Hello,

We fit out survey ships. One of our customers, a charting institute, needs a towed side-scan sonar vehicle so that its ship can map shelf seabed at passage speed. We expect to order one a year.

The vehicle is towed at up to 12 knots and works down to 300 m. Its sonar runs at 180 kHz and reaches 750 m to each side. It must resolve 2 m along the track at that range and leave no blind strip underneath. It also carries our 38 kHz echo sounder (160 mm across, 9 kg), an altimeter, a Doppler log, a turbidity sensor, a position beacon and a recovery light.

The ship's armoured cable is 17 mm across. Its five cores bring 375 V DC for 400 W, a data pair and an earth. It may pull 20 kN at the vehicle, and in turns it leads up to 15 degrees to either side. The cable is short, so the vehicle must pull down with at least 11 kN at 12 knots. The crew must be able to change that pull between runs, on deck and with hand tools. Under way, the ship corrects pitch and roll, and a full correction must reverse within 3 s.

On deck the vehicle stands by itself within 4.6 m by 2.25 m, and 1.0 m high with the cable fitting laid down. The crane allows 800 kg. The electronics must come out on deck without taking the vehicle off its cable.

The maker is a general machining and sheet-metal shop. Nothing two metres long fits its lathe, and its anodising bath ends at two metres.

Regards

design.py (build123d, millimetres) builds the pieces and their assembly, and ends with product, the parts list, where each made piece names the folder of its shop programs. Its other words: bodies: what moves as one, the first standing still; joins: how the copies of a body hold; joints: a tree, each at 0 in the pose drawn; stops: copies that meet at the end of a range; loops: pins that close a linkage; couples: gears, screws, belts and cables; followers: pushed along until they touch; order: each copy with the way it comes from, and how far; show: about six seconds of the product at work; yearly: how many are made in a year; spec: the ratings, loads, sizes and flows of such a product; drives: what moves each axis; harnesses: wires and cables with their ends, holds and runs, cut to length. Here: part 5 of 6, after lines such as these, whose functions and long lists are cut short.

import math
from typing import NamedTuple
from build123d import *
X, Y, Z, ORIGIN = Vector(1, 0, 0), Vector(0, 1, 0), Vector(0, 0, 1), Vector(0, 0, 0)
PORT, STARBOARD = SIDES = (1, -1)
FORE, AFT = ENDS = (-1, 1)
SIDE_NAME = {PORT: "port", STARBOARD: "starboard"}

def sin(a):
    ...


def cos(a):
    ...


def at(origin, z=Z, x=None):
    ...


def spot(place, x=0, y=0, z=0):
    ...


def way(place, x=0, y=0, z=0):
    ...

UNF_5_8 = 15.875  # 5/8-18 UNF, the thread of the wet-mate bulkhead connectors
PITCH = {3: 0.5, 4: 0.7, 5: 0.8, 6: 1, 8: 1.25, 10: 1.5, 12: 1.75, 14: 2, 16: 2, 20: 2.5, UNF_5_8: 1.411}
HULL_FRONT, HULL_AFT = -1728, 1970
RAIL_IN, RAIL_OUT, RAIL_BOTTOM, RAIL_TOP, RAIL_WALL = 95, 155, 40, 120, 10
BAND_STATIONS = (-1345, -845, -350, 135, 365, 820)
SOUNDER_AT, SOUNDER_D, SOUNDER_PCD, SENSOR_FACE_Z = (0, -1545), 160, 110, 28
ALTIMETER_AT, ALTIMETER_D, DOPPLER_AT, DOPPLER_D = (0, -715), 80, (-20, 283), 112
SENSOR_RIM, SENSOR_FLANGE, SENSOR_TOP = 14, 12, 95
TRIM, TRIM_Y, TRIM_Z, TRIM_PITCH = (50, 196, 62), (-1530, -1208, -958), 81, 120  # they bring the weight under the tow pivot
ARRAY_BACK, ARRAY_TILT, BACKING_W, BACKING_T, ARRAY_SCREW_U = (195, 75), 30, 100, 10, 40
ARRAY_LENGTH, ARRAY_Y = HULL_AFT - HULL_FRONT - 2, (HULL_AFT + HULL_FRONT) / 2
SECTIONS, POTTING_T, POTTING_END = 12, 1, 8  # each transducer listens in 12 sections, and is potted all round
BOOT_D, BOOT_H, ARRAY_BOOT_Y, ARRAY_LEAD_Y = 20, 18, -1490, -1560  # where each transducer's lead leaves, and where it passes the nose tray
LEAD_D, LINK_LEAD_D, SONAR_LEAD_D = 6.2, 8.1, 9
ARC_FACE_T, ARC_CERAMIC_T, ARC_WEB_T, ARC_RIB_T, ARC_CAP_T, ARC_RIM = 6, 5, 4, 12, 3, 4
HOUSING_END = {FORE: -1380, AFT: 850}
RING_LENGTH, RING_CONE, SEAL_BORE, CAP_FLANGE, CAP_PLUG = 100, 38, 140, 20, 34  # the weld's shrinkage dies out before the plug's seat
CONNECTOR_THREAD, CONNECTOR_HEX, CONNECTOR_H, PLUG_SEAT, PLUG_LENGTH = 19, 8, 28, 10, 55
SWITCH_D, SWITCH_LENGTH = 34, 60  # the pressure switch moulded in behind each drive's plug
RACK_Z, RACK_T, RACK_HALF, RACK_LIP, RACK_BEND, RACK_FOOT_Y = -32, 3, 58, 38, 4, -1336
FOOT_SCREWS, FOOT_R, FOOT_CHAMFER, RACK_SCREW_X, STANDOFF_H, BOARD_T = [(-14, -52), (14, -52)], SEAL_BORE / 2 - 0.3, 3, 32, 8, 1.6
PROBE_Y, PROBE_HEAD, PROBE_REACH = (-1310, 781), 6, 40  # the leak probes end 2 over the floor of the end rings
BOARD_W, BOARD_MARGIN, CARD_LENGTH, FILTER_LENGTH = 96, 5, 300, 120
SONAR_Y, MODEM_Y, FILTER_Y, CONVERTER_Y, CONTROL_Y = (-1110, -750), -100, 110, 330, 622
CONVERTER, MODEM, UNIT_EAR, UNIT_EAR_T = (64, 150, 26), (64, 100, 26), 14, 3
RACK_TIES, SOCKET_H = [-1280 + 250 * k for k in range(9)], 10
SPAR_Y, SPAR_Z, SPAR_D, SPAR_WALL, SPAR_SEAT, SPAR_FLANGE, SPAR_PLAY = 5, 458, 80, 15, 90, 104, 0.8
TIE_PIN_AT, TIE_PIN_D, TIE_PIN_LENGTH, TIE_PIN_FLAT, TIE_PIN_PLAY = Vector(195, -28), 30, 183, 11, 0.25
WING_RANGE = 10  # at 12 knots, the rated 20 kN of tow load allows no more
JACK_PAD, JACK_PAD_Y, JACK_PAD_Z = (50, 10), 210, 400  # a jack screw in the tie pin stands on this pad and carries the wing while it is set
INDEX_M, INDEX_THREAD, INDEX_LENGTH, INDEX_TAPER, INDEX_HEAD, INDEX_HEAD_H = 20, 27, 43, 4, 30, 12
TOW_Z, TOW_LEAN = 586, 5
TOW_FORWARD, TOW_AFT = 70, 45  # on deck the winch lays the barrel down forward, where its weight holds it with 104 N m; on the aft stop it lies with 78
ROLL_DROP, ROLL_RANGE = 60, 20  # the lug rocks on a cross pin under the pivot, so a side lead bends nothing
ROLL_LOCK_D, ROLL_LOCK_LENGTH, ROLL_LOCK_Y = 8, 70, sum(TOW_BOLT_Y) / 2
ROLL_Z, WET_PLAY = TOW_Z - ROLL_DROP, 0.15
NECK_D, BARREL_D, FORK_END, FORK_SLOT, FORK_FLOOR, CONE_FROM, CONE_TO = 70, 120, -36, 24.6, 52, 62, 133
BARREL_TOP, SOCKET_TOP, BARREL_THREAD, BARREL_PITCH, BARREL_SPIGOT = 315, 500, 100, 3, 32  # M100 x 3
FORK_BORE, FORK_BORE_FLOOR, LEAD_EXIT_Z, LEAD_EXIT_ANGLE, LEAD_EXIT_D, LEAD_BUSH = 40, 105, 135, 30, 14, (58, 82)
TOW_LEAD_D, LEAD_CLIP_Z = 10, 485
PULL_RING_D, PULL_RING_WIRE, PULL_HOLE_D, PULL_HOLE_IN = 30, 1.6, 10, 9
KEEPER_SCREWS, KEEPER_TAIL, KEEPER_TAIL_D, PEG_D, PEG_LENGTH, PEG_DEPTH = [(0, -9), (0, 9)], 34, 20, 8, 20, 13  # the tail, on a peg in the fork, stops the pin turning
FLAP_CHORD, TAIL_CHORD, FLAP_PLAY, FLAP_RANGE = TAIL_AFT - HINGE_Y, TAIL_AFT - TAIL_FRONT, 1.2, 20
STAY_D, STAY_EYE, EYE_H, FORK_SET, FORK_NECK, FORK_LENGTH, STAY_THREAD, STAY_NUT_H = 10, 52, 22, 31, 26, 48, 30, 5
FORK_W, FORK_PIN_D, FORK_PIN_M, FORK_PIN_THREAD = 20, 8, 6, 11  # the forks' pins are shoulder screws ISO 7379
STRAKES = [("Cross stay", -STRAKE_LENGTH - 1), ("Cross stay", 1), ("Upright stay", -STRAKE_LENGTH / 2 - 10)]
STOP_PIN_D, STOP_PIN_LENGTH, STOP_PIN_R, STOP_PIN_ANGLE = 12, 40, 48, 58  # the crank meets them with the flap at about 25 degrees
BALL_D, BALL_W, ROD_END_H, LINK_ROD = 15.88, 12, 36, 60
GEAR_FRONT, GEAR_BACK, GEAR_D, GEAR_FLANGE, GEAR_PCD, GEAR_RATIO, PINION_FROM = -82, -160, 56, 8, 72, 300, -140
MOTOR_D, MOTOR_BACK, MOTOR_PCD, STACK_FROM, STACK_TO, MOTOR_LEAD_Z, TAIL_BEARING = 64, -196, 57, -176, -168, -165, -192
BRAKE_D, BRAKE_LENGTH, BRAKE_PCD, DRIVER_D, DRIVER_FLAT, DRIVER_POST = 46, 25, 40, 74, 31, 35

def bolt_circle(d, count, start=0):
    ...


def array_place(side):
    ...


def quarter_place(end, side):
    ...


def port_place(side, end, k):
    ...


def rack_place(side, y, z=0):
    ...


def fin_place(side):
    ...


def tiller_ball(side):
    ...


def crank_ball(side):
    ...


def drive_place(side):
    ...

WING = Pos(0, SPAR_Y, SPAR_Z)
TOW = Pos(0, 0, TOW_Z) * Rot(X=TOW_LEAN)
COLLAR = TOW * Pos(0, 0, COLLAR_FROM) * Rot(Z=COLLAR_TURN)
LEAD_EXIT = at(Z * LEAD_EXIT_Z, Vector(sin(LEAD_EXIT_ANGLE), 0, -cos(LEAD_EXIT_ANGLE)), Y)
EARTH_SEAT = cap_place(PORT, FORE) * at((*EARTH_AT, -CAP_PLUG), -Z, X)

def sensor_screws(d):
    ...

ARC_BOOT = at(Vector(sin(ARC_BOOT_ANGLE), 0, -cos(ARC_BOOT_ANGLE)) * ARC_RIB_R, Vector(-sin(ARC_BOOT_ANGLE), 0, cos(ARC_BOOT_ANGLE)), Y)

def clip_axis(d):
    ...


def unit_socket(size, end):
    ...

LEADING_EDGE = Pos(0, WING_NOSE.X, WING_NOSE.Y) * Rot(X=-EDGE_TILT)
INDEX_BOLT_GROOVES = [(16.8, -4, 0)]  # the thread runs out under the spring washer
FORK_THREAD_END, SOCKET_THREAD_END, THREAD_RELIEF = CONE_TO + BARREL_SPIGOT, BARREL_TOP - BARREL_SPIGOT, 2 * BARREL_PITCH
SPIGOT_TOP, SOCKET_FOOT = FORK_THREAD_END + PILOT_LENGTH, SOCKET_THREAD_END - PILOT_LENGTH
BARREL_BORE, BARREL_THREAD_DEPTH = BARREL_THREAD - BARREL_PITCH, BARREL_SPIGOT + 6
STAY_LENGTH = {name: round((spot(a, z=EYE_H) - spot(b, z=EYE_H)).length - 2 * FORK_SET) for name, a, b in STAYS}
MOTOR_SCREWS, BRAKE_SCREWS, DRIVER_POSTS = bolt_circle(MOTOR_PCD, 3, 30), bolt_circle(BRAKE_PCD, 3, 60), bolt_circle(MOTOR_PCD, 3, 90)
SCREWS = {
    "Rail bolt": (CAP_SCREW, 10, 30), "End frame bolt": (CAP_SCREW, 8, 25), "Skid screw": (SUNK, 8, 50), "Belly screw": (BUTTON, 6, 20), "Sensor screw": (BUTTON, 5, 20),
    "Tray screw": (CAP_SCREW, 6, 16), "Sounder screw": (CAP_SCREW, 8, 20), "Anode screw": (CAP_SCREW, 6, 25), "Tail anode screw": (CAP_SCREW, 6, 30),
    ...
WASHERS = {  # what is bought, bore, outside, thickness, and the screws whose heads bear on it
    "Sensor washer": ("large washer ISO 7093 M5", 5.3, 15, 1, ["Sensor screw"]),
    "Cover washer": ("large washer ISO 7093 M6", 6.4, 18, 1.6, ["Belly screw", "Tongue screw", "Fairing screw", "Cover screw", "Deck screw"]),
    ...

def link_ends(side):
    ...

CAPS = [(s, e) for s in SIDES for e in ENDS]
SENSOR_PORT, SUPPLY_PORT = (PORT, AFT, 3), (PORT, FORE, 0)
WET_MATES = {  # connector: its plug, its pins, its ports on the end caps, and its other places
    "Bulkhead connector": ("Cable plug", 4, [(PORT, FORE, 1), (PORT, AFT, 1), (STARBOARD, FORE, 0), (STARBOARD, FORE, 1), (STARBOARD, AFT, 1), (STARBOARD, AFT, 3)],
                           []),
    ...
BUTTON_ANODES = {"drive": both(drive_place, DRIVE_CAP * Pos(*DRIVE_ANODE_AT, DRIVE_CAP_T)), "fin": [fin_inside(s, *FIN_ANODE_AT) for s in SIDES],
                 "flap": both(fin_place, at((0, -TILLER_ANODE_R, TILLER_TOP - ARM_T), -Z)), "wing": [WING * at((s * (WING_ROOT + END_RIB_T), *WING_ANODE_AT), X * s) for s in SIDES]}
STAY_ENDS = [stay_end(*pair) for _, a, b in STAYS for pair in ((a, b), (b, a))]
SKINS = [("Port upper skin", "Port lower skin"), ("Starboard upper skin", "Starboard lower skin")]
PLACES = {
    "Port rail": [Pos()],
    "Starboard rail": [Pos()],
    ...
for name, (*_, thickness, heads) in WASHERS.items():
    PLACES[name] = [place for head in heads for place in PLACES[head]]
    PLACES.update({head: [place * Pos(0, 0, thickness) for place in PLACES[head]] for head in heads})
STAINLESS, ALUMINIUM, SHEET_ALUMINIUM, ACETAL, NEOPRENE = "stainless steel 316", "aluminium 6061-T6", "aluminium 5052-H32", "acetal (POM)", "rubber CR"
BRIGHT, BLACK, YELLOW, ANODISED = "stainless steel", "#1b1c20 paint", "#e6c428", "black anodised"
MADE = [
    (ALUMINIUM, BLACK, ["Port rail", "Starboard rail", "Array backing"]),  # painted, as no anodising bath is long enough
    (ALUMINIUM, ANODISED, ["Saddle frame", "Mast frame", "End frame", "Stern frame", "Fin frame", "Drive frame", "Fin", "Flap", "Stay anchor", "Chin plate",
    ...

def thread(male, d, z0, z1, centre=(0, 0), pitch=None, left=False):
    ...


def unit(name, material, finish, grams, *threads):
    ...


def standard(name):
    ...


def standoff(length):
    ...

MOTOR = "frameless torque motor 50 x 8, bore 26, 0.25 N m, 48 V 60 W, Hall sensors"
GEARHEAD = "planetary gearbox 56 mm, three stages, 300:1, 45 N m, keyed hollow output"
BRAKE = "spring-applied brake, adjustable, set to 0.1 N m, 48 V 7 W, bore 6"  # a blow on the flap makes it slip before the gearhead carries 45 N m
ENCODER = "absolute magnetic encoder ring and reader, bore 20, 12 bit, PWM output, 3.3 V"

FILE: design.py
ROD_END = "female rod end M8, all 316 stainless with PTFE liner, bore 8, 10 kN"
POTTING = "polyurethane potting resin for transducers"
CONNECTOR_THREADS = thread(True, UNF_5_8, -CONNECTOR_THREAD, 0), thread(True, 16, CONNECTOR_HEX, CONNECTOR_H, pitch=1.5)
SLEEVE_THREAD = thread(False, 16, 0, CONNECTOR_H - PLUG_SEAT, pitch=1.5)
PIECES = {
    **{name: {"folder": name.lower().replace(" ", "_"), "material": material, "finish": finish} for material, finish, names in MADE for name in names},
    **{name: {"folder": name.lower().replace(" ", "_"), "material": "FR4"} for name in ("Sonar board", "Control board", "Filter board", "Driver board")},
    **{name: standard(f"{kind} M{m}x{length}") for name, (kind, m, length) in SCREWS.items()},
    **{name: unit(f"{kind}, stainless", STAINLESS, BRIGHT, round(0.0063 * (d * d - bore * bore) * t, 2)) for name, (kind, bore, d, t, _) in WASHERS.items()},
    "Bar nut": standard("ISO4032 M16"),
    "Collar nut": standard("ISO7040 M8"),
    "Eye nut": standard("ISO7040 M8"),
    "Fork nut": standard(f"ISO7040 M{FORK_PIN_M}"),
    "Tab nut": standard("ISO7040 M6"),
    "Stay nut": standard("ISO4035 M10"),
    "Left-hand stay nut": unit("thin nut DIN 439 M10 left-hand, stainless", STAINLESS, BRIGHT, 5.6, thread(False, STAY_D, 0, STAY_NUT_H, left=True)),
    "Fork screw": unit(f"shoulder screw ISO 7379 {FORK_PIN_D} x {FORK_W}, stainless", STAINLESS, BRIGHT, 15, thread(True, FORK_PIN_M, -FORK_W - FORK_PIN_THREAD, -FORK_W)),
    "Link nut": standard("ISO4035 M8"),
    "Sensor nut": standard("ISO4035 M12"),
    "Stop pin": unit(f"grooved pin ISO 8741 {STOP_PIN_D} x {STOP_PIN_LENGTH}, stainless", STAINLESS, BRIGHT, 36),
    "Keeper peg": unit(f"grooved pin ISO 8741 {PEG_D} x {PEG_LENGTH}, stainless", STAINLESS, BRIGHT, 8),
    "Pull ring": unit(f"split ring {PULL_RING_D} x {PULL_RING_WIRE}, stainless", STAINLESS, BRIGHT, 1.7),
    "Link rod": standard(f"ROD M8x{LINK_ROD}"),
    "Output bearing inner": {"bought": "BEARING 6004"},
    "Output bearing outer": {"bought": "BEARING 6004"},
    "Rotor bearing inner": {"bought": "BEARING 608"},
    "Rotor bearing outer": {"bought": "BEARING 608"},
    "Cap O-ring": {"bought": "ORING 129.5x5.33", "material": "rubber NBR"},
    "Can O-ring": {"bought": "ORING 75x2.62", "material": "rubber NBR"},
    "Array stave": unit("side-scan line array 180 kHz, a sending row tuned to 75 ohm and 12 listening sections, as 12 modules on one moulded lead", "piezoceramic", "#5a2a2e plastic", 3800),
    "Arc ceramic": unit("curved transducer 180 kHz, a sending row tuned to 75 ohm and 12 listening sectors, with moulded lead", "piezoceramic", "#6e2f3a plastic", 1850),
    "Array bed": unit(POTTING, "polyurethane", "black plastic", 300),
    "Array potting": unit(POTTING, "polyurethane", "black plastic", 1280),
    "Arc potting": unit(POTTING, "polyurethane", "#6e2f3a plastic", 23),
    "Array boot potting": unit(POTTING, "polyurethane", "black plastic", 3),
    "Arc boot potting": unit(POTTING, "polyurethane", "#6e2f3a plastic", 2),
    "Girth weld": unit("TIG filler wire 316L, laid as weld metal", STAINLESS, BRIGHT, 210),
    "Echo sounder": unit("echo sounder 38 kHz, 48 V 20 W, RS-485, 300 m", "bronze and polyurethane", "#4a2c30 plastic", 9000,
                         *[thread(False, 8, RAIL_TOP - 20, RAIL_TOP, p) for p in bolt_circle(SOUNDER_PCD, 4, 45)]),
    "Altimeter": unit("altimeter 200 kHz, 48 V 2 W, RS-485, 300 m", "titanium", "#8f989c plastic", 1100,
                      *[thread(False, 5, RAIL_BOTTOM, RAIL_BOTTOM + SENSOR_FLANGE, p) for p in sensor_screws(ALTIMETER_D)]),
    "Doppler log": unit("Doppler velocity log 600 kHz, 48 V 6 W, RS-485, 300 m", "titanium", "black plastic", 2000,
                        *[thread(False, 5, RAIL_BOTTOM, RAIL_BOTTOM + SENSOR_FLANGE, p) for p in sensor_screws(DOPPLER_D)]),
    "Optical sensor": unit("turbidity and chlorophyll sensor with a 45 degree face, 48 V 1 W, RS-485", ACETAL, "white plastic", 450, thread(True, 12, 1 - ARC_RIB_T, 0)),
    "Pressure sensor": unit("pressure sensor 40 bar, RS-485, 5/8-18 UNF with face seal", STAINLESS, BRIGHT, 70, thread(True, UNF_5_8, -CONNECTOR_THREAD, 0)),
    "Position beacon": unit("acoustic position beacon, self-contained", "aluminium", f"{YELLOW} paint", 1300),
    "Recovery strobe": unit("recovery marker, self-contained", "aluminium", f"{YELLOW} paint", 1600),
    "Converter": unit("isolated DC converter 375 V to 48 V, 400 W, chassis mount", "aluminium", "aluminium", 480),
    "Modem": unit("tow cable telemetry modem, SHDSL 15 Mbit/s, 48 V 5 W, two RS-485 ports and trigger", "aluminium", "aluminium", 220),
    "Heading sensor": unit("heading and motion sensor, 48 V 2 W, RS-485", "aluminium", "orange paint", 240),
    "Armour cone": unit("armoured tow cable 17 mm, its end potted in a cone", "steel wire in resin", "dark grey paint", 900),
    "Trim weight": unit("coated lead trim weight 6.8 kg, two M8 inserts", "lead", "black plastic", 6800, *[thread(False, 8, -25, 0, (0, e * TRIM_PITCH / 2)) for e in ENDS]),
    "Anode": unit("zinc bar anode 220 x 30 x 15", "zinc", "zinc", 650),
    "Button anode": unit("zinc button anode 30 x 12", "zinc", "zinc", 55),
    **{name: unit(f"wet-mate bulkhead connector, {pins} pins, 600 V, 5/8-18 UNF with " + ("moulded lead" if name == "Tow receptacle" else "face seal"), STAINLESS, BRIGHT, 75, *CONNECTOR_THREADS)
       for name, (_, pins, *_) in WET_MATES.items()},
    **{plug: unit(f"wet-mate cable plug, {pins} pins, keyed, with locking sleeve", ACETAL, "black plastic", 30, SLEEVE_THREAD) for plug, pins, *_ in WET_MATES.values()},
    "Drive plug": unit("wet-mate cable plug, 4 pins, keyed, with locking sleeve and moulded-in pressure switch that closes the 48 V core at 0.2 bar", ACETAL, "black plastic", 110, SLEEVE_THREAD),
    "Leak probe": unit("leak probe M6 x 40, two electrodes in its tip, with leads", ACETAL, "white plastic", 2, thread(True, 6, -8, 0)),
    "Window grommet": unit("rubber grommet strip 25 x 3, 365 long", NEOPRENE, "black rubber", 36),
    "Lead bush": unit("rubber cable sleeve 10 x 14 x 24", NEOPRENE, "black rubber", 2.4),
    "Vent plug": unit("vent plug M12 with face seal", STAINLESS, BRIGHT, 24, thread(True, 12, -12, 0)),
    "Board standoff": standoff(STANDOFF_H),
    "Driver standoff": standoff(DRIVER_POST),
    "Beacon clip": unit("lined pipe clip 70 mm with foot", STAINLESS, "black rubber", 55),
    "Tow lead clip": unit("P-clip 10 mm, rubber-lined stainless, M5", STAINLESS, "black rubber", 7),
    "Lead clip": unit("P-clip 6 mm, rubber-lined stainless, M5", STAINLESS, "black rubber", 6),
    "Arc lead clip": unit("P-clip 9 mm, rubber-lined stainless, M5", STAINLESS, "black rubber", 7),
    "Tow bush": unit("flanged plain bush 35 x 39 x 11.5, flange 47, water-lubricated", "phosphor bronze", "bronze", 30),
    "Roll bush": unit("flanged plain bush 30 x 34 x 20, flange 42, water-lubricated", "phosphor bronze", "bronze", 44),
    "Hinge bush": unit("flanged plain bush 18 x 20 x 17, flange 26, for use under water", ACETAL, "dark grey plastic", 1.6),
    "Ring nut": unit("ring nut DIN 582 M8, stainless", STAINLESS, BRIGHT, 50, thread(False, 8, 0, 9)),
    "Flap pin": unit("spring pin ISO 8752 6 x 24, stainless", STAINLESS, BRIGHT, 3.4),
    "Tiller pin": unit("spring pin ISO 8752 6 x 36, stainless", STAINLESS, BRIGHT, 5),
    "Roll lock pin": unit(f"spring pin ISO 8752 {ROLL_LOCK_D} x {ROLL_LOCK_LENGTH}, stainless", STAINLESS, BRIGHT, 18),
    "Rod end": unit(ROD_END, STAINLESS, BRIGHT, 33, thread(False, 8, -ROD_END_H, 16 - ROD_END_H)),
    "Rod end ball": unit(ROD_END, STAINLESS, BRIGHT, 10),
    "Stay eye": unit("rigging eye with collar, M8 stud", STAINLESS, BRIGHT, 42, thread(True, 8, -16, 0)),
    "Stay fork": unit("rigging fork terminal M10", STAINLESS, BRIGHT, 85, thread(False, STAY_D, FORK_NECK, FORK_LENGTH)),
    "Left-hand stay fork": unit("rigging fork terminal M10 left-hand", STAINLESS, BRIGHT, 85, thread(False, STAY_D, FORK_NECK, FORK_LENGTH, left=True)),
    "Strake cord": {**unit("braided polyester cord 4 mm", "polyester", "black plastic", 5), "flexible": True},
    "Shaft key": unit("parallel key DIN 6885 6 x 6 x 22", STAINLESS, BRIGHT, 6),
    "Shaft seal": unit("rotary pressure seal 20 x 35 x 7, 40 bar", "rubber NBR", "black rubber", 10),
    "Outer shaft seal": unit("rotary pressure seal 20 x 40 x 7, 40 bar", "rubber NBR", "black rubber", 13),
    "Shaft circlip": {**unit("external circlip DIN 471 20 x 1.2", "spring steel", "blackened steel", 1.3), "flexible": True},
    "Bore circlip": {**unit("internal circlip DIN 472 42 x 1.75", "spring steel", "blackened steel", 5.4), "flexible": True},
    "Seal circlip": {**unit("internal circlip DIN 472 40 x 1.75", "stainless spring steel", BRIGHT, 4.7), "flexible": True},
    "Encoder reader": unit(ENCODER, "FR4", "green plastic", 12),
    "Encoder ring": unit(ENCODER, "steel", "blackened steel", 30),
    "Gearhead": unit(GEARHEAD, "steel", "steel", 950, *[thread(False, 3, GEAR_BACK, GEAR_BACK + 11, p) for p in MOTOR_SCREWS]),
    "Gearhead output": unit(GEARHEAD, "steel", "steel", 330),
    "Gearhead input": unit(GEARHEAD, "steel", "steel", 12),
    "Stator": unit(MOTOR, "laminated silicon steel and copper", "copper", 85),
    "Rotor": unit(MOTOR, "steel ring with neodymium magnets", "nickel", 32.5),
    "Brake": unit(BRAKE, "mild steel S235", "zinc steel", 200),
    "Brake disc": unit(BRAKE, "steel hub, aluminium disc with linings", "blackened steel", 13),
}
PIECES["Band"]["flexible"] = True
PIECES["Index bolt"]["threads"] = [thread(True, INDEX_M, -INDEX_THREAD, INDEX_BOLT_GROOVES[0][1])]
for name, length in STAY_LENGTH.items():
    PIECES[name]["threads"] = [thread(True, STAY_D, e * length / 2, e * (length / 2 - STAY_THREAD), left=e > 0) for e in ENDS]
for name in ("Array screw", "Fin bolt", "Cheek screw", "Cleat screw"):
    PIECES[name]["finish"] = "black oxide stainless steel"
for name, spans in (("Tow fork", [(True, CONE_TO + THREAD_RELIEF, FORK_THREAD_END)]), ("Cable socket", [(True, SOCKET_THREAD_END, BARREL_TOP - THREAD_RELIEF)]),
                    ("Tow barrel", [(False, CONE_TO, CONE_TO + BARREL_THREAD_DEPTH), (False, BARREL_TOP - BARREL_THREAD_DEPTH, BARREL_TOP)])):
    PIECES[name]["threads"] = [thread(male, BARREL_THREAD, z0, z1, pitch=BARREL_PITCH) for male, z0, z1 in spans]


def every(*names):
    return [f"{name}-{k + 1}" for name in names for k in range(len(PLACES[name]))]


def share(name, k, among=2):
    """The copies of a piece that belong to the k-th of several like groups."""
    count = len(PLACES[name]) // among
    return every(name)[k * count:(k + 1) * count]


def one(name, k=0):
    return f"{name}-{k + 1}"


def place_of(copy):
    name, _, number = copy.rpartition("-")
    return PLACES[name][int(number) - 1]


def each(a, b, how):
    """Joins every copy of a to the copy of b in whose group it lies."""
    return [[copy, one(b, k), how] for k in range(len(PLACES[b])) for copy in share(a, k, len(PLACES[b]))]


def button_anode(where, k):
    """An anode and its screw."""
    return [one(name, 2 * list(BUTTON_ANODES).index(where) + k) for name in ("Button anode", "Button anode screw")]


def wing_ribs(k):
    return [one("Root rib", k), *share("Wing rib", k), one("Tip rib", k)]


# ---------------------------------------------------------------- bodies, joins and joints
def jack_turn(incidence):
    """How far the jack screw is turned down to lift the wing to this angle, on the front edge of its tip."""
    drop, arm = SPAR_Z - JACK_PAD_Z, TIE_PIN_AT.X - 0.85 * 12 / 2
    return round(((arm * sin(incidence) + drop) / cos(incidence) - drop) * 360 / PITCH[12])


WASHER_UNDER = {screw: washer for name, (*_, heads) in WASHERS.items() for screw, washer in zip(every(*heads), every(name))}
BODIES = {
    "hull": every("Port rail", "Starboard rail"),
    "tow lug": every("Tow lug", "Tow bush", "Roll bush"),
    "tow barrel": every("Tow fork", "Lead bush", "Tow barrel", "Barrel set screw", "Cable socket", "Armour cone", "Tow pin", "Pin keeper", "Keeper screw", "Keeper washer",
                        "Keeper peg", "Pull ring", "Collar liner", "Liner screw", "Liner washer", "Collar half", "Collar screw", "Collar nut", "Ring nut"),
    "wing": every("Spar", "Tie pin", "Root rib", "Wing rib", "Tip rib", "Leading edge", *SKINS[0], *SKINS[1], "Edge screw", "Skin screw", "Spar screw", "End plate", "End plate screw"),
    "jack screw": every("Jack screw"),
}
INDEX_OUT, INDEX_OFF = 6.5 * 360, 16 * 360  # clear of the pylon; out of the rib, to change rows
WING_FREED, WING_LOCKED = [{f"{SIDE_NAME[s]} index bolt": turned for s in SIDES} for turned in (INDEX_OUT, 0)]
JOINTS = [
    {"name": "tow roll", "type": "hinge", "on": "hull", "moves": "tow lug", "at": Z * ROLL_Z, "axis": Y, "range": [-ROLL_RANGE, ROLL_RANGE], "holds_by": "load"},
    {"name": "tow pivot", "type": "hinge", "on": "tow lug", "moves": "tow barrel", "at": TOW.position, "axis": -X, "range": [TOW_LEAN - TOW_FORWARD, TOW_LEAN + TOW_AFT], "holds_by": "load"},
    {"name": "wing incidence", "type": "hinge", "on": "hull", "moves": "wing", "at": WING.position, "axis": X, "range": [0, WING_RANGE], "after": WING_FREED,
     "holds_by": ["Index bolt-1", "Pylon plate-1"]},  # both bolts lock it, at every 2.5 degrees
    {"name": "wing jack", "type": "screw", "on": "wing", "moves": "jack screw", "at": PLACES["Jack screw"][0].position, "axis": -Z, "pitch": PITCH[12], "range": [0, jack_turn(WING_RANGE)],
     "after": WING_FREED},  # with the bolts out, the wing rests on this screw's tip and rises with it
]
STOPS = {"tow roll": ["Tow lug-1", "Tow base-1"], "tow pivot": ["Tow fork-1", "Tow lug-1"], "wing incidence": ["Tie pin-1", "Pylon plate-1"]}
LOOPS, COUPLES, DRIVES = [], [], []
for k, side in enumerate(SIDES):
    index, flap, crank, link, rotor = [f"{SIDE_NAME[side]} {part}" for part in ("index bolt", "flap", "crank", "link", "rotor")]
    (crank_eye, tiller_eye), (crank_bolt, tiller_bolt) = share("Rod end ball", k), share("Rod end bolt", k)
    (flap_anode, flap_screw), (wing_anode, wing_screw) = button_anode("flap", k), button_anode("wing", k)
    BODIES["wing"] += [wing_anode, wing_screw, WASHER_UNDER[wing_screw]]
    for body, names, more in ((index, ["Index bolt", "Index washer"], []),
                              (flap, ["Flap", "Flap stock", "Flap pintle", "Flap pin", "Tiller", "Tiller pin"], [tiller_eye, tiller_bolt, flap_anode, flap_screw, WASHER_UNDER[flap_screw]]),
                              (crank, ["Output shaft", "Crank", "Shaft key", "Crank set screw", "Gearhead output", "Output bearing inner", "Bearing spacer", "Shaft circlip", "Encoder ring"], [crank_eye, crank_bolt]),
                              (link, ["Link rod", "Rod end", "Link nut"], []),
                              (rotor, ["Rotor shaft", "Rotor", "Rotor bearing inner", "Gearhead input", "Brake disc"], [])):
        BODIES[body] = [copy for name in names for copy in share(name, k)] + more
    JOINTS += [{"name": index, "type": "screw", "on": "wing", "moves": index, "at": PLACES["Index bolt"][k].position, "axis": X * side, "pitch": PITCH[INDEX_M], "range": [0, INDEX_OFF], "comes_out": True},
               {"name": flap, "type": "hinge", "on": "hull", "moves": flap, "at": fin_place(side).position, "axis": way(fin_place(side), z=side), "range": [-FLAP_RANGE, FLAP_RANGE]},
               {"name": crank, "type": "hinge", "on": "hull", "moves": crank, "at": drive_place(side).position, "axis": Y},
               {"name": link, "type": "ball", "on": crank, "moves": link, "at": crank_ball(side).position, "axis": Y},
               {"name": rotor, "type": "hinge", "on": "hull", "moves": rotor, "at": spot(drive_place(side), z=STACK_TO), "axis": Y}]
    LOOPS.append({"between": [link, flap], "type": "ball", "at": tiller_ball(side).position, "axis": way(fin_place(side), z=1)})
    COUPLES.append({"follows": rotor, "drive": crank, "ratio": GEAR_RATIO, "between": [one("Gearhead input", k), one("Gearhead output", k)], "unit": True})
    # 0.25 N m x 300 x 0.7 gives 52 N m, which the driver limits to 40, and briefly to the gearhead's 45. The seals take 1.5 N m, the levers give 70:50 and the hinge takes a tenth.
    # 1400 rpm gives 20 degrees a second.
    DRIVES.append({"joint": flap, "by": [one("Stator", k), one("Rotor", k)], "rated": 48, "peak": 54, "speed": 20, "brake": True})

JOINS = [  # welds are TIG, with 316L filler; glue is epoxy on metal, and polyurethane on rubber and on the arrays' beds
    *each("Array bed", "Array backing", "glue"), *each("Array stave", "Array bed", "glue"), *each("Array window", "Array backing", "glue"), *each("Array potting", "Array stave", "glue"),
    *each("Arc web", "Arc back rib", "weld"), *each("Arc web", "Arc face rib", "weld"), *each("Arc tip", "Arc web", "weld"),
    *each("Arc ceramic", "Arc web", "glue"), *each("Arc face", "Arc ceramic", "glue"), *each("Arc potting", "Arc web", "glue"), *each("Arc cap", "Arc tip", "glue"),
    *each("Array boot potting", "Array stave", "glue"), *each("Array boot potting", "Array backing", "glue"),
    *each("Arc boot potting", "Arc ceramic", "glue"), *each("Arc boot potting", "Arc web", "glue"),
    *each("End ring", "Housing tube", "weld"), *each("Girth weld", "Housing tube", "weld"), *each("Girth weld", "End ring", "weld"), *each("Band sleeve", "Band", "weld"),
    *[[liner, frame, "glue"] for liner, frame in zip(every("Saddle liner"), 2 * every("Saddle frame"))], ["Window grommet-1", "Saddle frame-5", "glue"],
    *[[cord, one(rod), "tie"] for cord, (rod, _) in zip(every("Strake cord"), STRAKES)],
    *[[band, one("Housing tube", k), "clamp"] for k in range(2) for band in share("Band", k)[1:-1]],
    *[[share("Band", k)[n], share("End ring", k)[n], "clamp"] for k in range(2) for n in (0, -1)],
    *[[plate, cap, "weld"] for plate in every("Pylon plate") for cap in every("Pylon cap")], *each("Deck ledge", "Pylon plate", "weld"),
    *each("Pylon plate", "Pylon nose", "weld"), *each("Spar bush", "Pylon plate", "press"),
    *each("Pylon plate", "Jack pad", "weld"), *each("Receptacle tab", "Pylon nose", "weld"), *each("Keeper peg", "Tow fork", "press"), *each("Pull ring", "Tow pin", "linked"),
    *[[rib, one(skin), "glue"] for k, skins in enumerate(SKINS) for first, skin in enumerate(skins) for rib in wing_ribs(k)[first:]],
    *each("Roll bush", "Tow lug", "press"), *each("Roll lock pin", "Tow base", "press"), *each("Roll lock pin", "Roll pin", "press"),
    *each("Tow bush", "Tow lug", "press"), *each("Lead bush", "Tow fork", "glue"),
    *each("Armour cone", "Cable socket", "glue"),  # the armour is potted in the socket, and the pull wedges it there
    *[[clip, one(held), "clamp"] for k, held in enumerate(("Position beacon", "Recovery strobe")) for clip in share("Beacon clip", k)],
    *each("Hinge bush", "Fin", "press"), *each("Flap pin", "Flap", "press"), *each("Tiller pin", "Tiller", "press"), *each("Stop pin", "Drive frame", "press"),
    *each("Shaft seal", "Drive nose", "press"), *each("Outer shaft seal", "Drive nose", "press"),
    *each("Output bearing inner", "Output shaft", "press"), *each("Rotor bearing inner", "Rotor shaft", "press"),
    *each("Encoder ring", "Output shaft", "glue"), *each("Stator", "Motor housing", "glue"), *each("Rotor", "Rotor shaft", "glue"),
]


# ---------------------------------------------------------------- order of assembly
def put(copies, source=None, travel=0):
    copies = [copies] if isinstance(copies, str) else copies
    return [{"put": copies, "from": source, "travel": travel} if travel else {"put": copies}]


def along_axis(copies, travel=90, sign=1):
    """Steps that bring each copy in along its own z, those of one direction together."""
    steps = {}
    for copy in copies:
        source = way(place_of(copy), z=sign)
        steps.setdefault(tuple(round(v, 3) for v in source), {"put": [], "from": source, "travel": travel})["put"].append(copy)
    return list(steps.values())


def screw_in(*copies):
    return [step for batch in copies
            for step in along_axis([WASHER_UNDER[screw] for screw in batch if screw in WASHER_UNDER], 10) + along_axis(batch, SCREWS[batch[0].rpartition("-")[0]][2] + 5)]


def pour(*copies):
    return [{"put": list(copies), "in_place": "poured"}]


def anode_steps(where, k):
    anode, screw = button_anode(where, k)
    return [*along_axis([anode], 15), *screw_in([screw])]


def group(name, *steps):
    return [{"group": name, "steps": [step for some in steps for step in some]}]


def frame_steps():
    return [*put(every("Port rail", "Starboard rail")), *put(every("Saddle frame", "Mast frame", "End frame", "Stern frame", "Fin frame", "Drive frame"), Z, 120), *along_axis(every("Rail bolt", "End frame bolt"), 130),
            *put("Window grommet-1", Y, 40), *along_axis(every("Trim weight"), 55, -1), *screw_in(every("Trim screw")),
            *put(every("Nose tray", "Tail tray"), Z, 260), *screw_in(every("Tray screw")), *put("Echo sounder-1", -Z, 120), *screw_in(every("Sounder screw")),
            *put(share("Anode", 0), Z, 60), *screw_in(every("Anode screw")),
            *group("belly", put("Belly plate-1"), put(every("Altimeter", "Doppler log"), Z, 40), screw_in(every("Sensor screw"))), *put("@belly", -Z, 120), *screw_in(every("Belly screw")),
            *put(every("Skid"), -Z, 60), *put(every("Skid shoe"), -Z, 30), *screw_in(every("Skid screw"))]


def array_steps(k, side):
    name, out = f"{SIDE_NAME[side]} array", way(array_place(side), z=1)
    return [*group(name, put(one("Array backing", k)), pour(one("Array bed", k)), put(one("Array stave", k), out, 50), put(share("Array window", k), out, 30),
                   pour(one("Array potting", k), one("Array boot potting", k))),
            *put(f"@{name}", out, 80), *screw_in(share("Array screw", k))]


def arc_steps(k, end):
    name, steps = "front arcs" if end == FORE else "rear arcs", []
    for piece in ("Arc web", "Arc tip", "Arc ceramic", "Arc face"):
        for copy, side in zip(share(piece, k), SIDES):
            steps += put(copy, Z if piece == "Arc tip" else way(quarter_place(end, side) * ARC_BOOT, z=-1), 120)
    steps += [*pour(*share("Arc potting", k), *share("Arc boot potting", k)), *put(share("Arc cap", k), Z, 20)]
    if end == FORE:
        steps += [*put("@bar", -Y, 60), *along_axis(share("Bar nut", 1), 30), *put("@optical sensor", -Y, 160), *put("Chin plate-1", -Z, 50), *screw_in(every("Chin screw"))]
    return [*group(name, put([one("Arc back rib", k), one("Arc face rib", k)]), steps), *put(f"@{name}", Y * end, 80), *screw_in(share("Arc bolt", k))]


def pylon_steps():
    return [*group("pylon", put("Pylon plate-1"), put(every("Pylon cap", "Jack pad"), -X, 20), put("Pylon plate-2", -X, 40), put("Pylon nose-1", -Y, 60),
                   put("Deck ledge-1", X, 20), put("Deck ledge-2", -X, 20), put("Receptacle tab-1", -Y, 20), along_axis(every("Spar bush", "Tow receptacle"), 30), screw_in(every("Blanking screw"))),
            *put("@pylon", Z, 160), *screw_in(every("Pylon bolt"))]


PORT_FITTINGS = {**{port: one(name, n) for name, (_, _, ports, _) in WET_MATES.items() for n, port in enumerate(ports)}, SENSOR_PORT: "Pressure sensor-1"}
DRIVE_CONNECTORS = every("Drive connector")


def cap_steps(side, end):
    k = CAPS.index((side, end))
    fittings = [copy for port, copy in PORT_FITTINGS.items() if port[:2] == (side, end)]
    return [*put(one("End cap", k)), *put(share("Cap O-ring", k, 4), Y * -end, 50), *along_axis([*fittings, one("Vent plug", k)], 40)]


def housing_steps(k, side):
    name = SIDE_NAME[side]

    def own(*pieces):
        return [one(piece, n) for piece in pieces for n, place in enumerate(PLACES[piece]) if place.position.X * side > 0]

    return [*group(f"{name} rack", cap_steps(side, FORE), put(one("Rack foot", k), Y, 30), screw_in(share("Foot screw", k)), put(one("Rack", k), Z, 130), put(one("Rack guide", k), Y, 30),
                   screw_in(share("Rack screw", k), *[every("Earth screw")] * (side == SUPPLY_PORT[0])), put(own("Board standoff", "Leak probe"), Z, 60),
                   put(own("Sonar board", "Control board", "Filter board", "Converter", "Modem", "Heading sensor"), Z, 60),
                   screw_in(own("Board screw"), own("Unit screw"))),
            *group(f"{name} aft cap", cap_steps(side, AFT)),
            *group(f"{name} housing", put(one("Housing tube", k)), along_axis(share("End ring", k), 30), pour(*share("Girth weld", k)),
                   put(f"@{name} rack", -Y, 2250), put(f"@{name} aft cap", Y, 60), screw_in(share("Cap screw", k))),
            *put(share("Saddle liner", k), Z, 200), *put(share("Band lug", k), Y, 50), *put(f"@{name} housing", Z, 420),
            *[step for n, y in [*enumerate(BAND_STATIONS, 6 * k)][::-1] for step in
              [*group(f"band {n + 1}", put(one("Band", n)), *[put(sleeve, X * side * e, 20) for sleeve, e in zip(share("Band sleeve", n, 12), ENDS)]),
               {"put": [f"@band {n + 1}"], "path": [Y * (HOUSING_END[FORE] - 40 - y), Z * 200]}]],
            *put(share("Band spacer", k), Y, 30), *screw_in(share("Band anchor screw", k), share("Band tension screw", k))]


def drive_steps(k, side):
    name, radial = SIDE_NAME[side], way(drive_place(side), x=1)
    nose_ring, cap_ring = share("Can O-ring", k)
    output = [list(rings) for rings in zip(share("Output bearing inner", k), share("Output bearing outer", k))]
    rotor = [list(rings) for rings in zip(share("Rotor bearing inner", k), share("Rotor bearing outer", k))]

    def behind(travel, *pieces):
        return put([copy for piece in pieces for copy in share(piece, k)], -Y, travel)

    return [*group(f"{name} output", put(one("Output shaft", k)), put(output[0], -Y, 120), behind(110, "Bearing spacer"), put(output[1], -Y, 100), behind(80, "Shaft circlip")),
            *group(f"{name} motor shaft", put(one("Rotor shaft", k)), put(one("Rotor", k), Y, 50), put(rotor[0], Y, 30), put(rotor[1], -Y, 30)),
            *group(f"{name} stator", put(one("Motor housing", k)), put(one("Stator", k), Y, 40)),
            *group(f"{name} drive cap", put(one("Drive cap", k)), put(cap_ring, Y, 30), along_axis([DRIVE_CONNECTORS[k], one("Vent plug", len(CAPS) + k)], 40), anode_steps("drive", k)),
            *group(f"{name} drive", put(one("Drive nose", k)), put(f"@{name} output", -Y, 150), behind(80, "Bore circlip"),
                   *[put(one(piece, k), Y, 70) for piece in ("Shaft seal", "Seal support", "Outer shaft seal", "Seal circlip")],
                   put(nose_ring, -Y, 70), behind(70, "Encoder reader"), screw_in(share("Reader screw", k)),
                   behind(70, "Encoder spacer"), behind(70, "Encoder ring"), put(share("Shaft key", k), radial, 20),
                   behind(50, "Gearhead", "Gearhead output", "Gearhead input"), screw_in(share("Gearhead screw", k)), put(f"@{name} motor shaft", -Y, 40),
                   put(f"@{name} stator", -Y, 70), screw_in(share("Motor screw", k)), behind(30, "Brake", "Brake disc"), screw_in(share("Brake screw", k)),
                   behind(50, "Driver standoff"), behind(20, "Driver board"), screw_in(share("Driver screw", k)), behind(230, "Drive can"), put(f"@{name} drive cap", -Y, 45),
                   screw_in(share("Can screw", k))),
            *put(f"@{name} drive", -Y, 230), *screw_in(share("Drive bolt", k)), *put(share("Stop pin", k), Y, 30),
            *put(one("Crank", k), Y, 30), *screw_in(share("Crank set screw", k))]


def fin_steps(k, side):
    name, span, out = SIDE_NAME[side], way(fin_place(side), z=1), way(fin_place(side), x=side)
    crank_bolt, tiller_bolt = share("Rod end bolt", k)
    ends = [put([eye, ball], way(place, z=1), 25) for eye, ball, place in zip(share("Rod end", k), share("Rod end ball", k), link_ends(side))]
    return [*group(f"{name} fin", put(one("Fin", k)), along_axis(share("Hinge bush", k), 25), put(one("Flap", k), Y, 200), put(one("Flap stock", k), -span, 120),
                   put(one("Flap pintle", k), span, 120), put(share("Flap pin", k), out, 35), put(one("Tiller", k), -span, 30), put(one("Tiller pin", k), out, 45),
                   put(one("Knuckle", k), -out, 30), screw_in(share("Fin tip screw", k)), anode_steps("fin", k), anode_steps("flap", k)),
            *put(f"@{name} fin", out, 100), *screw_in(share("Fin bolt", k)),
            *group(f"{name} link", put(one("Link rod", k)), along_axis(share("Link nut", k), 25, -1), *ends), {"put": [f"@{name} link"], "path": [(Y - span).normalized() * 20, -out * 200, Z * 300]},
            *screw_in([crank_bolt]), {"put": [tiller_bolt], "path": [-span * 50, out * 200]},
            *put(one("Tail cheek", k), X * side - Z * 0.6, 40), *screw_in(share("Cheek screw", k)),
            *along_axis([one("Anode", 2 + k)], 30), *screw_in(share("Tail anode screw", k))]


def stay_steps():
    steps = [*put("Tail arch-1", Z, 60), *screw_in(every("Arch screw")), *put(every("Trim tab"), Z, 20), *screw_in(every("Tab screw")), *along_axis(every("Tab nut"), 20),
             *[step for eye in every("Stay eye") for step in along_axis([eye], 80)], *along_axis(every("Eye nut"), 20)]
    for k, rod in enumerate(every(*STAY_LENGTH)):
        (_, upper), (_, lower) = STAY_ENDS[2 * k:2 * k + 2]
        fitting = put(f"@stay {k + 1}", way(upper, x=1 if k else -1), 40)
        if rod in every("Drag stay"):  # pushed onto the upper eye, then swung down onto the lower one
            fitting = [{**put(f"@stay {k + 1}", way(upper, z=1), 30)[0], "turn": {"at": upper.position, "axis": way(upper, z=1).cross(Z), "angle": 2}}]
        ends = [along_axis([one(f"Stay {piece}", k), one(f"Left-hand stay {piece}", k)], 30, -1) for piece in ("nut", "fork")]
        steps += [*group(f"stay {k + 1}", put(rod), *ends), *fitting, *along_axis(share("Fork screw", k, 4), 35), *along_axis(share("Fork nut", k, 4), 15)]
    return [*steps, {"put": every("Strake cord"), "in_place": "wound"}]


def wing_steps(k, side):
    name, (upper, lower) = f"{SIDE_NAME[side]} wing", SKINS[k]
    return [*group(name, put(one("Leading edge", k)), put(wing_ribs(k), way(LEADING_EDGE, y=1), 80), screw_in(share("Edge screw", k)), put(one(lower), -Z, 90),
                   put(one(upper), Z, 80), screw_in(share("Skin screw", k)), put(one("End plate", k), X * side, 20), screw_in(share("End plate screw", k)), anode_steps("wing", k)),
            *put(f"@{name}", X * side, 960), *screw_in(share("Spar screw", k))]

def tow_steps():
    up, across = way(TOW, z=1), way(COLLAR, y=1)
    return [*group("lug", put("Tow lug-1"), along_axis(every("Tow bush", "Roll bush"), 25)),
            *group("tow point", put("Tow base-1"), put("@lug", Z, 60), put("Roll pin-1", Y, 230), put("Roll lock pin-1", X, 80)), *put("@tow point", Z, 40), *screw_in(every("Tow bolt")),
            *group("termination", put("Cable socket-1"), put("Armour cone-1", -up, 400), put("Tow barrel-1", -up, 70), put("Tow fork-1", -up, 70),
                   screw_in(every("Barrel set screw")), along_axis(every("Lead bush", "Keeper peg"), 30), put("Collar liner-1", up, 330), screw_in(every("Liner screw"))),
            *put("@termination", up, 110), *put("Tow pin-1", -X, 80), *put("Pin keeper-1", X, 20), *screw_in(every("Keeper screw")), {"put": every("Pull ring"), "in_place": "opened"},
            *put("Collar half-1", across, 100), *put("Collar half-2", -across, 100), *screw_in(every("Collar screw")), *along_axis(every("Collar nut", "Ring nut"), 20)]


def deck_steps():
    steps = [*put("Deck plate-1", X, 260), *put("Deck plate-2", -X, 260), *put("Tail fairing-1", Z, 210), *screw_in(every("Fairing screw")[6:], every("Deck screw"), share("Cover screw", 0)),
             *put(every("Beacon mount", "Strap eye", "Stay anchor"), Z, 30), *screw_in(every("Mount screw"), every("Anchor screw"))]
    for k, held in enumerate(("Position beacon", "Recovery strobe")):
        steps += [*group(held.lower(), put(one(held)), put(share("Beacon clip", k), way(PLACES[held][0], z=1), 300)), *put(f"@{held.lower()}", Z, 30), *screw_in(share("Clip screw", k))]
    return steps


ORDER = [
    *frame_steps(),
    *[step for k, side in enumerate(SIDES) for step in array_steps(k, side)],
    *group("bar", put("Handling bar-1"), put(share("Bar nut", 0), Y, 60)),
    *group("optical sensor", put("Optical sensor-1"), put("Sensor nut-1", Y, 20)),
    *[step for k, end in enumerate(ENDS) for step in arc_steps(k, end)],
    *pylon_steps(),
    *[step for steps in (drive_steps, housing_steps, fin_steps) for k, side in enumerate(SIDES) for step in steps(k, side)],
    *put("Linkage cover-1", Z, 240), *screw_in(share("Cover screw", 1)),
    *along_axis(every("Tow lead clip", "Lead clip", "Arc lead clip"), 15), *screw_in(every("Lead clip screw")), *along_axis(every(*[plug for plug, *_ in WET_MATES.values()]), 25),
    *deck_steps(),
    *stay_steps(),
    *put("Spar-1", X, 1100), *put("Tie pin-1", X, 160),
    *[step for k, side in enumerate(SIDES) for step in wing_steps(k, side)],
    *screw_in(every("Jack screw")), *along_axis(every("Index washer"), 400), *along_axis(every("Index bolt"), 400),
    *tow_steps(),
    *group("nose", put("Nose fairing-1"), put("Fairing cleat-1", -X, 30), put("Fairing cleat-2", X, 30), screw_in(every("Fairing screw")[:4])),
    *along_axis(every("Tongue spacer"), 20), *put("@nose", Z, 330), *screw_in(every("Fairing screw")[4:6], every("Cleat screw"), every("Tongue screw")),
]

# ---------------------------------------------------------------- wiring
# Rails: 375 V, 1.1 A from the deck through the tow lead and the filter board (2 A fuse) to the converter. The deck's stop button opens this supply, and the brakes apply.
#        The tow lead unplugs on the pylon. Its fifth core earths the port housing, the only one with 375 V in it, at a screw of its own, and toothed washers
#        carry the earth on to the rack and the converter. Its five-pin plugs fit no other port.
#        48 V, 8.3 A from the converter to the port control board, and through the link (4 A fuse) to the starboard one. Each board makes its own lower rails.
# Each flap motor (1.3 A at most), its brake, Hall sensors and encoder hang on the driver board in its can, which a drive lead joins to J3 (3 A fuse) of a control board.
# Each side array and each front arc has a sonar board, and each rear arc a control board: one transmitter of 360 W and 12 receivers, whose beams the ship focuses.
# Those boards and the modem share three pairs: commands, the ping's trigger, and echoes (72 channels x 5000 x 16 bit, 5.8 of 10 Mbit/s).
# Each drive and each instrument has an RS-485 port of its own. A leak probe at each end of each housing hangs on the nearest board.
# Flaps and tillers lie open, so the controller's program must release the brakes only while the pressure sensor reads water
# Whatever the program does, the pressure switch in each drive's plug cuts its 48 V in air, and the brake applies
SERVICE_LOOP = 360  # an aft cap lies beside its housing while its leads are plugged in
SIDE_LENGTHS = {
    "array": [270], "array, inside": [180], "front arc": [445], "front arc, inside": [120, 260, 190], "rear arc": [520, 170, 635], "rear arc, inside": [SERVICE_LOOP],
    "rack bus": [145, 260, 260, 260, 315, 335, 325], "sonar bus": [140], "fore leak probe": [75], "aft leak probe": [40],
    "drive": [350], "drive, inside": [SERVICE_LOOP], "drive, in the can": [200], "motor": [38, 85], "Hall sensors": [38, 90], "brake": [85], "encoder": [145, 85],
}
FREE_LENGTHS = {
    "tow lead": [200, 300, 56], "hull lead": [205, 510, 235, 285, 295], "hull lead, inside": [105, *[260] * 5, 125, 180, 95], "converter feed": [145], "48 V feed": [115, 325],
    "echo sounder": [330], "optical sensor": [370], "altimeter": [290, 235, 285, 295], "Doppler log": [445, 190, 430], "link": [395], "link, starboard end": [SERVICE_LOOP] * 2,
    **{f"{name}, inside": [170] for name in ("echo sounder", "optical sensor", "altimeter")},
    **{f"{name}, inside": [SERVICE_LOOP] for name in ("link", "Doppler log", "pressure sensor")},
    **{f"{SIDE_NAME[side]} {name}": lengths for side in SIDES for name, lengths in SIDE_LENGTHS.items()},
}
BUS = [("+48V", "red"), ("GND", "black"), ("A", "white"), ("B", "grey")]
SONAR_PAIRS = [("ECHO_A", "blue"), ("ECHO_B", "violet"), ("PING_A", "yellow"), ("PING_B", "orange")]
TOW_CORES = [("HV+", "red"), ("HV-", "black"), ("DA", "white"), ("DB", "orange"), ("PE", "green-yellow")]
HEARD = [(f"HEAR_{k + 1}", ("white", "brown", "green", "grey", "blue", "violet")[k // 2]) for k in range(SECTIONS)]
SONAR_CORES = [*HEARD[-2::-2], BUS[1], ("SEND_A", "yellow"), *HEARD[::-2], BUS[1], ("SEND_B", "orange")]
SIGNALS, HV_PINS = ("A", "B", "DA", "DB", "ECHO", "PING", "HEAR"), (1, 4)  # 375 V lies on diagonal pins
WET_CABLES = {4: ("4x0.5 screened polyurethane cable", LEAD_D), 5: ("5x0.75 blue polyurethane flex cable, torsion-rated to 360 degrees a metre, 600 V, two twisted pairs and earth", TOW_LEAD_D),
              8: ("8x0.5 screened polyurethane cable, twisted pairs", LINK_LEAD_D), 16: ("16x0.25 screened polyurethane cable, 300 V, sending pair screened apart", SONAR_LEAD_D)}
RACK_CABLES = {4: ("4x0.34 PTFE cable, twisted pairs", 4.3), 8: ("8x0.34 PTFE cable, twisted pairs", 5.6), 16: ("16x0.08 screened PTFE cable, 300 V", 5.8)}
HARNESSES = []


def bus(socket):
    """The cores of a port with a fuse and a transceiver of its own."""
    return [(net if net == "GND" else f"{net}_{socket}", colour) for net, colour in BUS]


def backbone(plus):
    return [(plus, "red"), *BUS[1:], *SONAR_PAIRS]


def carried(net, amps):
    return 0.05 if net.split("_")[0] in SIGNALS else amps


def on_board(name, k, ref):
    return {"board": one(f"{name} board", k), "ref": ref, "keyed": "labelled, and each lead is cut to reach its own socket"}


def on_unit(copy, place, by="lead", **more):
    return {"on": copy, "by": by, "at": place.position, "out": way(place, z=1), "row": way(place, x=1), **more}


def wet_plug(connector):
    name, _, number = connector.rpartition("-")
    plug, pins, *_ = WET_MATES[name]
    return on_unit(connector, place_of(connector) * Pos(0, 0, PLUG_SEAT + PLUG_LENGTH + SWITCH_LENGTH * (plug == "Drive plug")), f"M17 {pins}", drawn=f"{plug}-{number}", keyed="coloured sleeves")


def pigtail(copy, by="lead"):
    return on_unit(copy, place_of(copy) * at(Z * -CONNECTOR_THREAD, -Z, X), by)


def rack_ties(k, lip, first, last):
    return [{"tie": one("Rack", k), "at": spot(rack_place(SIDES[k], y), lip * (RACK_HALF - RACK_T - 3), z=RACK_LIP), "along": Y} for y in RACK_TIES if first < y < last]


def clipped(name, d):
    return [{"by": copy, "at": spot(place, z=clip_axis(d)), "along": way(place, y=1)} for copy, place in zip(every(name), PLACES[name])]


def harness(name, after, ends, *routes):
    """Each route lists ends by name, holds, and the points where the fitter leads it."""
    holds, runs, lengths = [], [], iter(FREE_LENGTHS.get(name, []))
    for route in routes:
        run = []
        for stop in route:
            if isinstance(stop, dict) and stop not in holds:
                holds.append(stop)
            run.append(f"hold {holds.index(stop) + 1}" if isinstance(stop, dict) else stop)
            if not isinstance(stop, Vector) and stop is not route[-1]:
                run.append(next(lengths, 0))
        runs.append(run)
    HARNESSES.append({"name": name, "after": after, "ends": ends, "holds": {f"hold {n + 1}": hold for n, hold in enumerate(holds)}, "runs": runs})
    return HARNESSES[-1]


def wires(a, b, cores, size, amps, pins=range(1, 17), first=1):
    return [[net, f"{a}.{n}", f"{b}.{pin}", f"{size} {colour}", carried(net, amps)] for n, (pin, (net, colour)) in enumerate(zip(pins, cores), first)]


def twisted(loom, *wire_lists):
    loom.update(runs=[{"via": run, "cover": "twisted"} for run in loom["runs"]], wires=[wire for some in wire_lists for wire in some])


def dry_lead(name, after, a, b, cores, size, amps, *route):
    twisted(harness(name, after, {"a": a, "b": b}, ["a", *route, "b"]), wires("a", "b", cores, size, amps))


def cable(kinds, a, b, cores, amps):
    kind, d = kinds[len(cores)]
    return {"kind": kind, "d": d, "from": a, "to": b, "cores": [[net, str(n), str(n), colour, carried(net, amps)] for n, (net, colour) in enumerate(cores, 1)]}


def rack_lead(name, after, a, b, cores, amps, *route):
    harness(name, after, {"a": a, "b": b}, ["a", *route, "b"])["cables"] = [cable(RACK_CABLES, "a", "b", cores, amps)]


def wet_lead(name, a, b, cores, amps, *route):
    harness(name, b["drawn"], {"a": a, "b": b}, ["a", *route, "b"])["cables"] = [cable(WET_CABLES, "a", "b", cores, amps)]


def rack_fitted(k):
    return share("Unit screw", 2 * k, 3)[0]


def service_loop(port):
    return spot(port_place(*port), z=-CAP_FLANGE - 200) + Z * (0 if port[2] in (1, 2) else 25)


def through_cap(name, port, socket, cores, amps, device=None, *route, board=0):
    """From a board's socket to a bulkhead connector, and on from its plug to the device."""
    side, end, _ = port
    k = SIDES.index(side)
    plug = {**(on_board("Sonar", 2 * k + board, socket) if end == FORE else on_board("Control", k, socket)), "fitted_in_place": True}  # the pigtail passes the cap with bare contacts
    if end == FORE:
        rack_lead(f"{name}, inside", rack_fitted(k), pigtail(PORT_FITTINGS[port]), plug, cores, amps, *rack_ties(k, side, HULL_FRONT, SONAR_Y[board] - CARD_LENGTH / 2) * board)
    else:
        rack_lead(f"{name}, inside", f"@{SIDE_NAME[side]} rack", pigtail(PORT_FITTINGS[port]), plug, cores, amps, service_loop(port))
    if device:
        wet_lead(name, device, wet_plug(PORT_FITTINGS[port]), cores, amps, *route)


def wire_supply():
    fitted, bush, clips = rack_fitted(0), TOW * LEAD_EXIT * Pos(0, 0, sum(LEAD_BUSH) / 2), clipped("Tow lead clip", TOW_LEAD_D)
    # laid with the other outside cables here; it is threaded through bush and fork and spliced to the tow cable when the termination is built
    wet_lead("tow lead", on_unit("Armour cone-1", TOW * at(Z * SOCKET_FOOT, -Z), "mould"), {**wet_plug("Tow receptacle-1"), "fitted_in_place": True}, TOW_CORES, 1.1,
             {"by": "Lead bush-1", "at": bush.position, "along": way(bush, z=1)}, Vector(64, -35, 570), Vector(50, -145, 545), clips[0])
    wet_lead("hull lead", pigtail("Tow receptacle-1", "mould"), {**wet_plug("Supply connector-1"), "fitted_in_place": True}, TOW_CORES, 1.1,
             *clips[1:], Vector(35, -1465, 280), Vector(80, -1520, 255))
    ends = {"cap": pigtail("Supply connector-1"), "filter": on_board("Filter", 0, "J1"),
            "earth": {"on": "Earth screw-1", "by": "ring M4", "at": EARTH_SEAT.position, "out": Z, "row": Y},
            "modem": on_unit("Modem-1", rack_place(PORT, MODEM_Y) * unit_socket(MODEM, FORE), "Micro-Fit 2x1")}
    ties = rack_ties(0, -1, HULL_FRONT, FILTER_Y)
    twisted(harness("hull lead, inside", fitted, ends, ["cap", *ties, "filter"], [ties[-2], "modem"], ["cap", "earth"]),
            wires("cap", "filter", TOW_CORES[:2], "AWG20 600 V", 1.1, HV_PINS), wires("cap", "modem", TOW_CORES[2:4], "AWG22 PTFE", 0.05, first=3),
            wires("cap", "earth", TOW_CORES[4:], "0.75 mm2", 0, first=5))
    converter = [on_unit("Converter-1", rack_place(PORT, CONVERTER_Y) * unit_socket(CONVERTER, e), by) for e, by in zip(ENDS, ("Mini-Fit 2x2", "Mini-Fit 2x1"))]
    twisted(harness("converter feed", fitted, {"a": converter[0], "b": on_board("Filter", 0, "J2")}, ["a", "b"]),
            [[net, f"a.{pin}", f"b.{pin}", f"AWG20 600 V {colour}", 1.1] for net, colour, pin in zip(("DC+", "DC-"), ("red", "black"), HV_PINS)])
    dry_lead("48 V feed", fitted, converter[1], on_board("Control", 0, "J1"), BUS[:2], "AWG16 PTFE", 8.3, *rack_ties(0, -1, CONVERTER_Y, CONTROL_Y))


def wire_side(k, side):
    name = SIDE_NAME[side]
    unit_name, socket, cores = ("Heading sensor", "J9", bus("J9")) if k else ("Modem", "J8", backbone("+48V_J8"))
    ends = {"sonar": on_board("Sonar", 2 * k + 1, "J1"), "bus": on_board("Control", k, "J7"), "port": on_board("Control", k, socket),
            "unit": on_unit(one(unit_name), rack_place(side, MODEM_Y) * unit_socket(MODEM, AFT), f"Micro-Fit 2x{len(cores) // 2}")}
    ties = rack_ties(k, 1, SONAR_Y[1], CONVERTER_Y)
    harness(f"{name} rack bus", rack_fitted(k), ends, ["sonar", *ties, "bus"], ["unit", ties[-1]], [ties[-1], "port"])["cables"] = [
        cable(RACK_CABLES, "bus", "sonar", backbone("+48V_J7>+48V"), 1.5), cable(RACK_CABLES, "port", "unit", cores, 0.1)]
    rack_lead(f"{name} sonar bus", rack_fitted(k), on_board("Sonar", 2 * k + 1, "J2"), on_board("Sonar", 2 * k, "J1"), backbone("+48V"), 1)
    for n, (end, board) in enumerate((("fore", on_board("Sonar", 2 * k, "J6")), ("aft", on_board("Control", k, "J6")))):
        probe = one("Leak probe", 2 * k + n)
        dry_lead(f"{name} {end} leak probe", rack_fitted(k), on_unit(probe, place_of(probe) * Pos(0, 0, PROBE_HEAD)), board, [("LEAK", "white"), BUS[1]], "AWG26 PTFE", 0.01)
    front, rear = [on_unit(one("Arc ceramic", 2 * n + k), quarter_place(e, side) * ARC_BOOT * Pos(0, 0, BOOT_H), "mould") for n, e in enumerate(ENDS)]
    array = on_unit(one("Array stave", k), array_place(side) * at((0, ARRAY_BOOT_Y - ARRAY_Y - BOOT_D / 2, -BOOT_H / 2), -Y), "mould")
    tail = clipped("Arc lead clip", SONAR_LEAD_D)[2 * k:]
    through_cap(f"{name} array", (side, FORE, 3), "J4", SONAR_CORES, 0.5, array, Vector(side * ARRAY_BACK[0], ARRAY_LEAD_Y, RAIL_TOP), Vector(side * 205, -1555, 200))
    through_cap(f"{name} front arc", (side, FORE, 2), "J4", SONAR_CORES, 0.5, front, Vector(side * 150, -1740, 230), board=1)
    through_cap(f"{name} rear arc", (side, AFT, 2), "J4", SONAR_CORES, 0.5, rear,
                Vector(side * 150, 1975, 260), Vector(side * 158, 1850, 385), tail[0], Vector(side * 160, 1620, 365), tail[1], Vector(side * 160, 1400, 300))
    through_cap(f"{name} drive", (side, AFT, 1), "J3", bus("J3"), 1.5, wet_plug(DRIVE_CONNECTORS[k]))
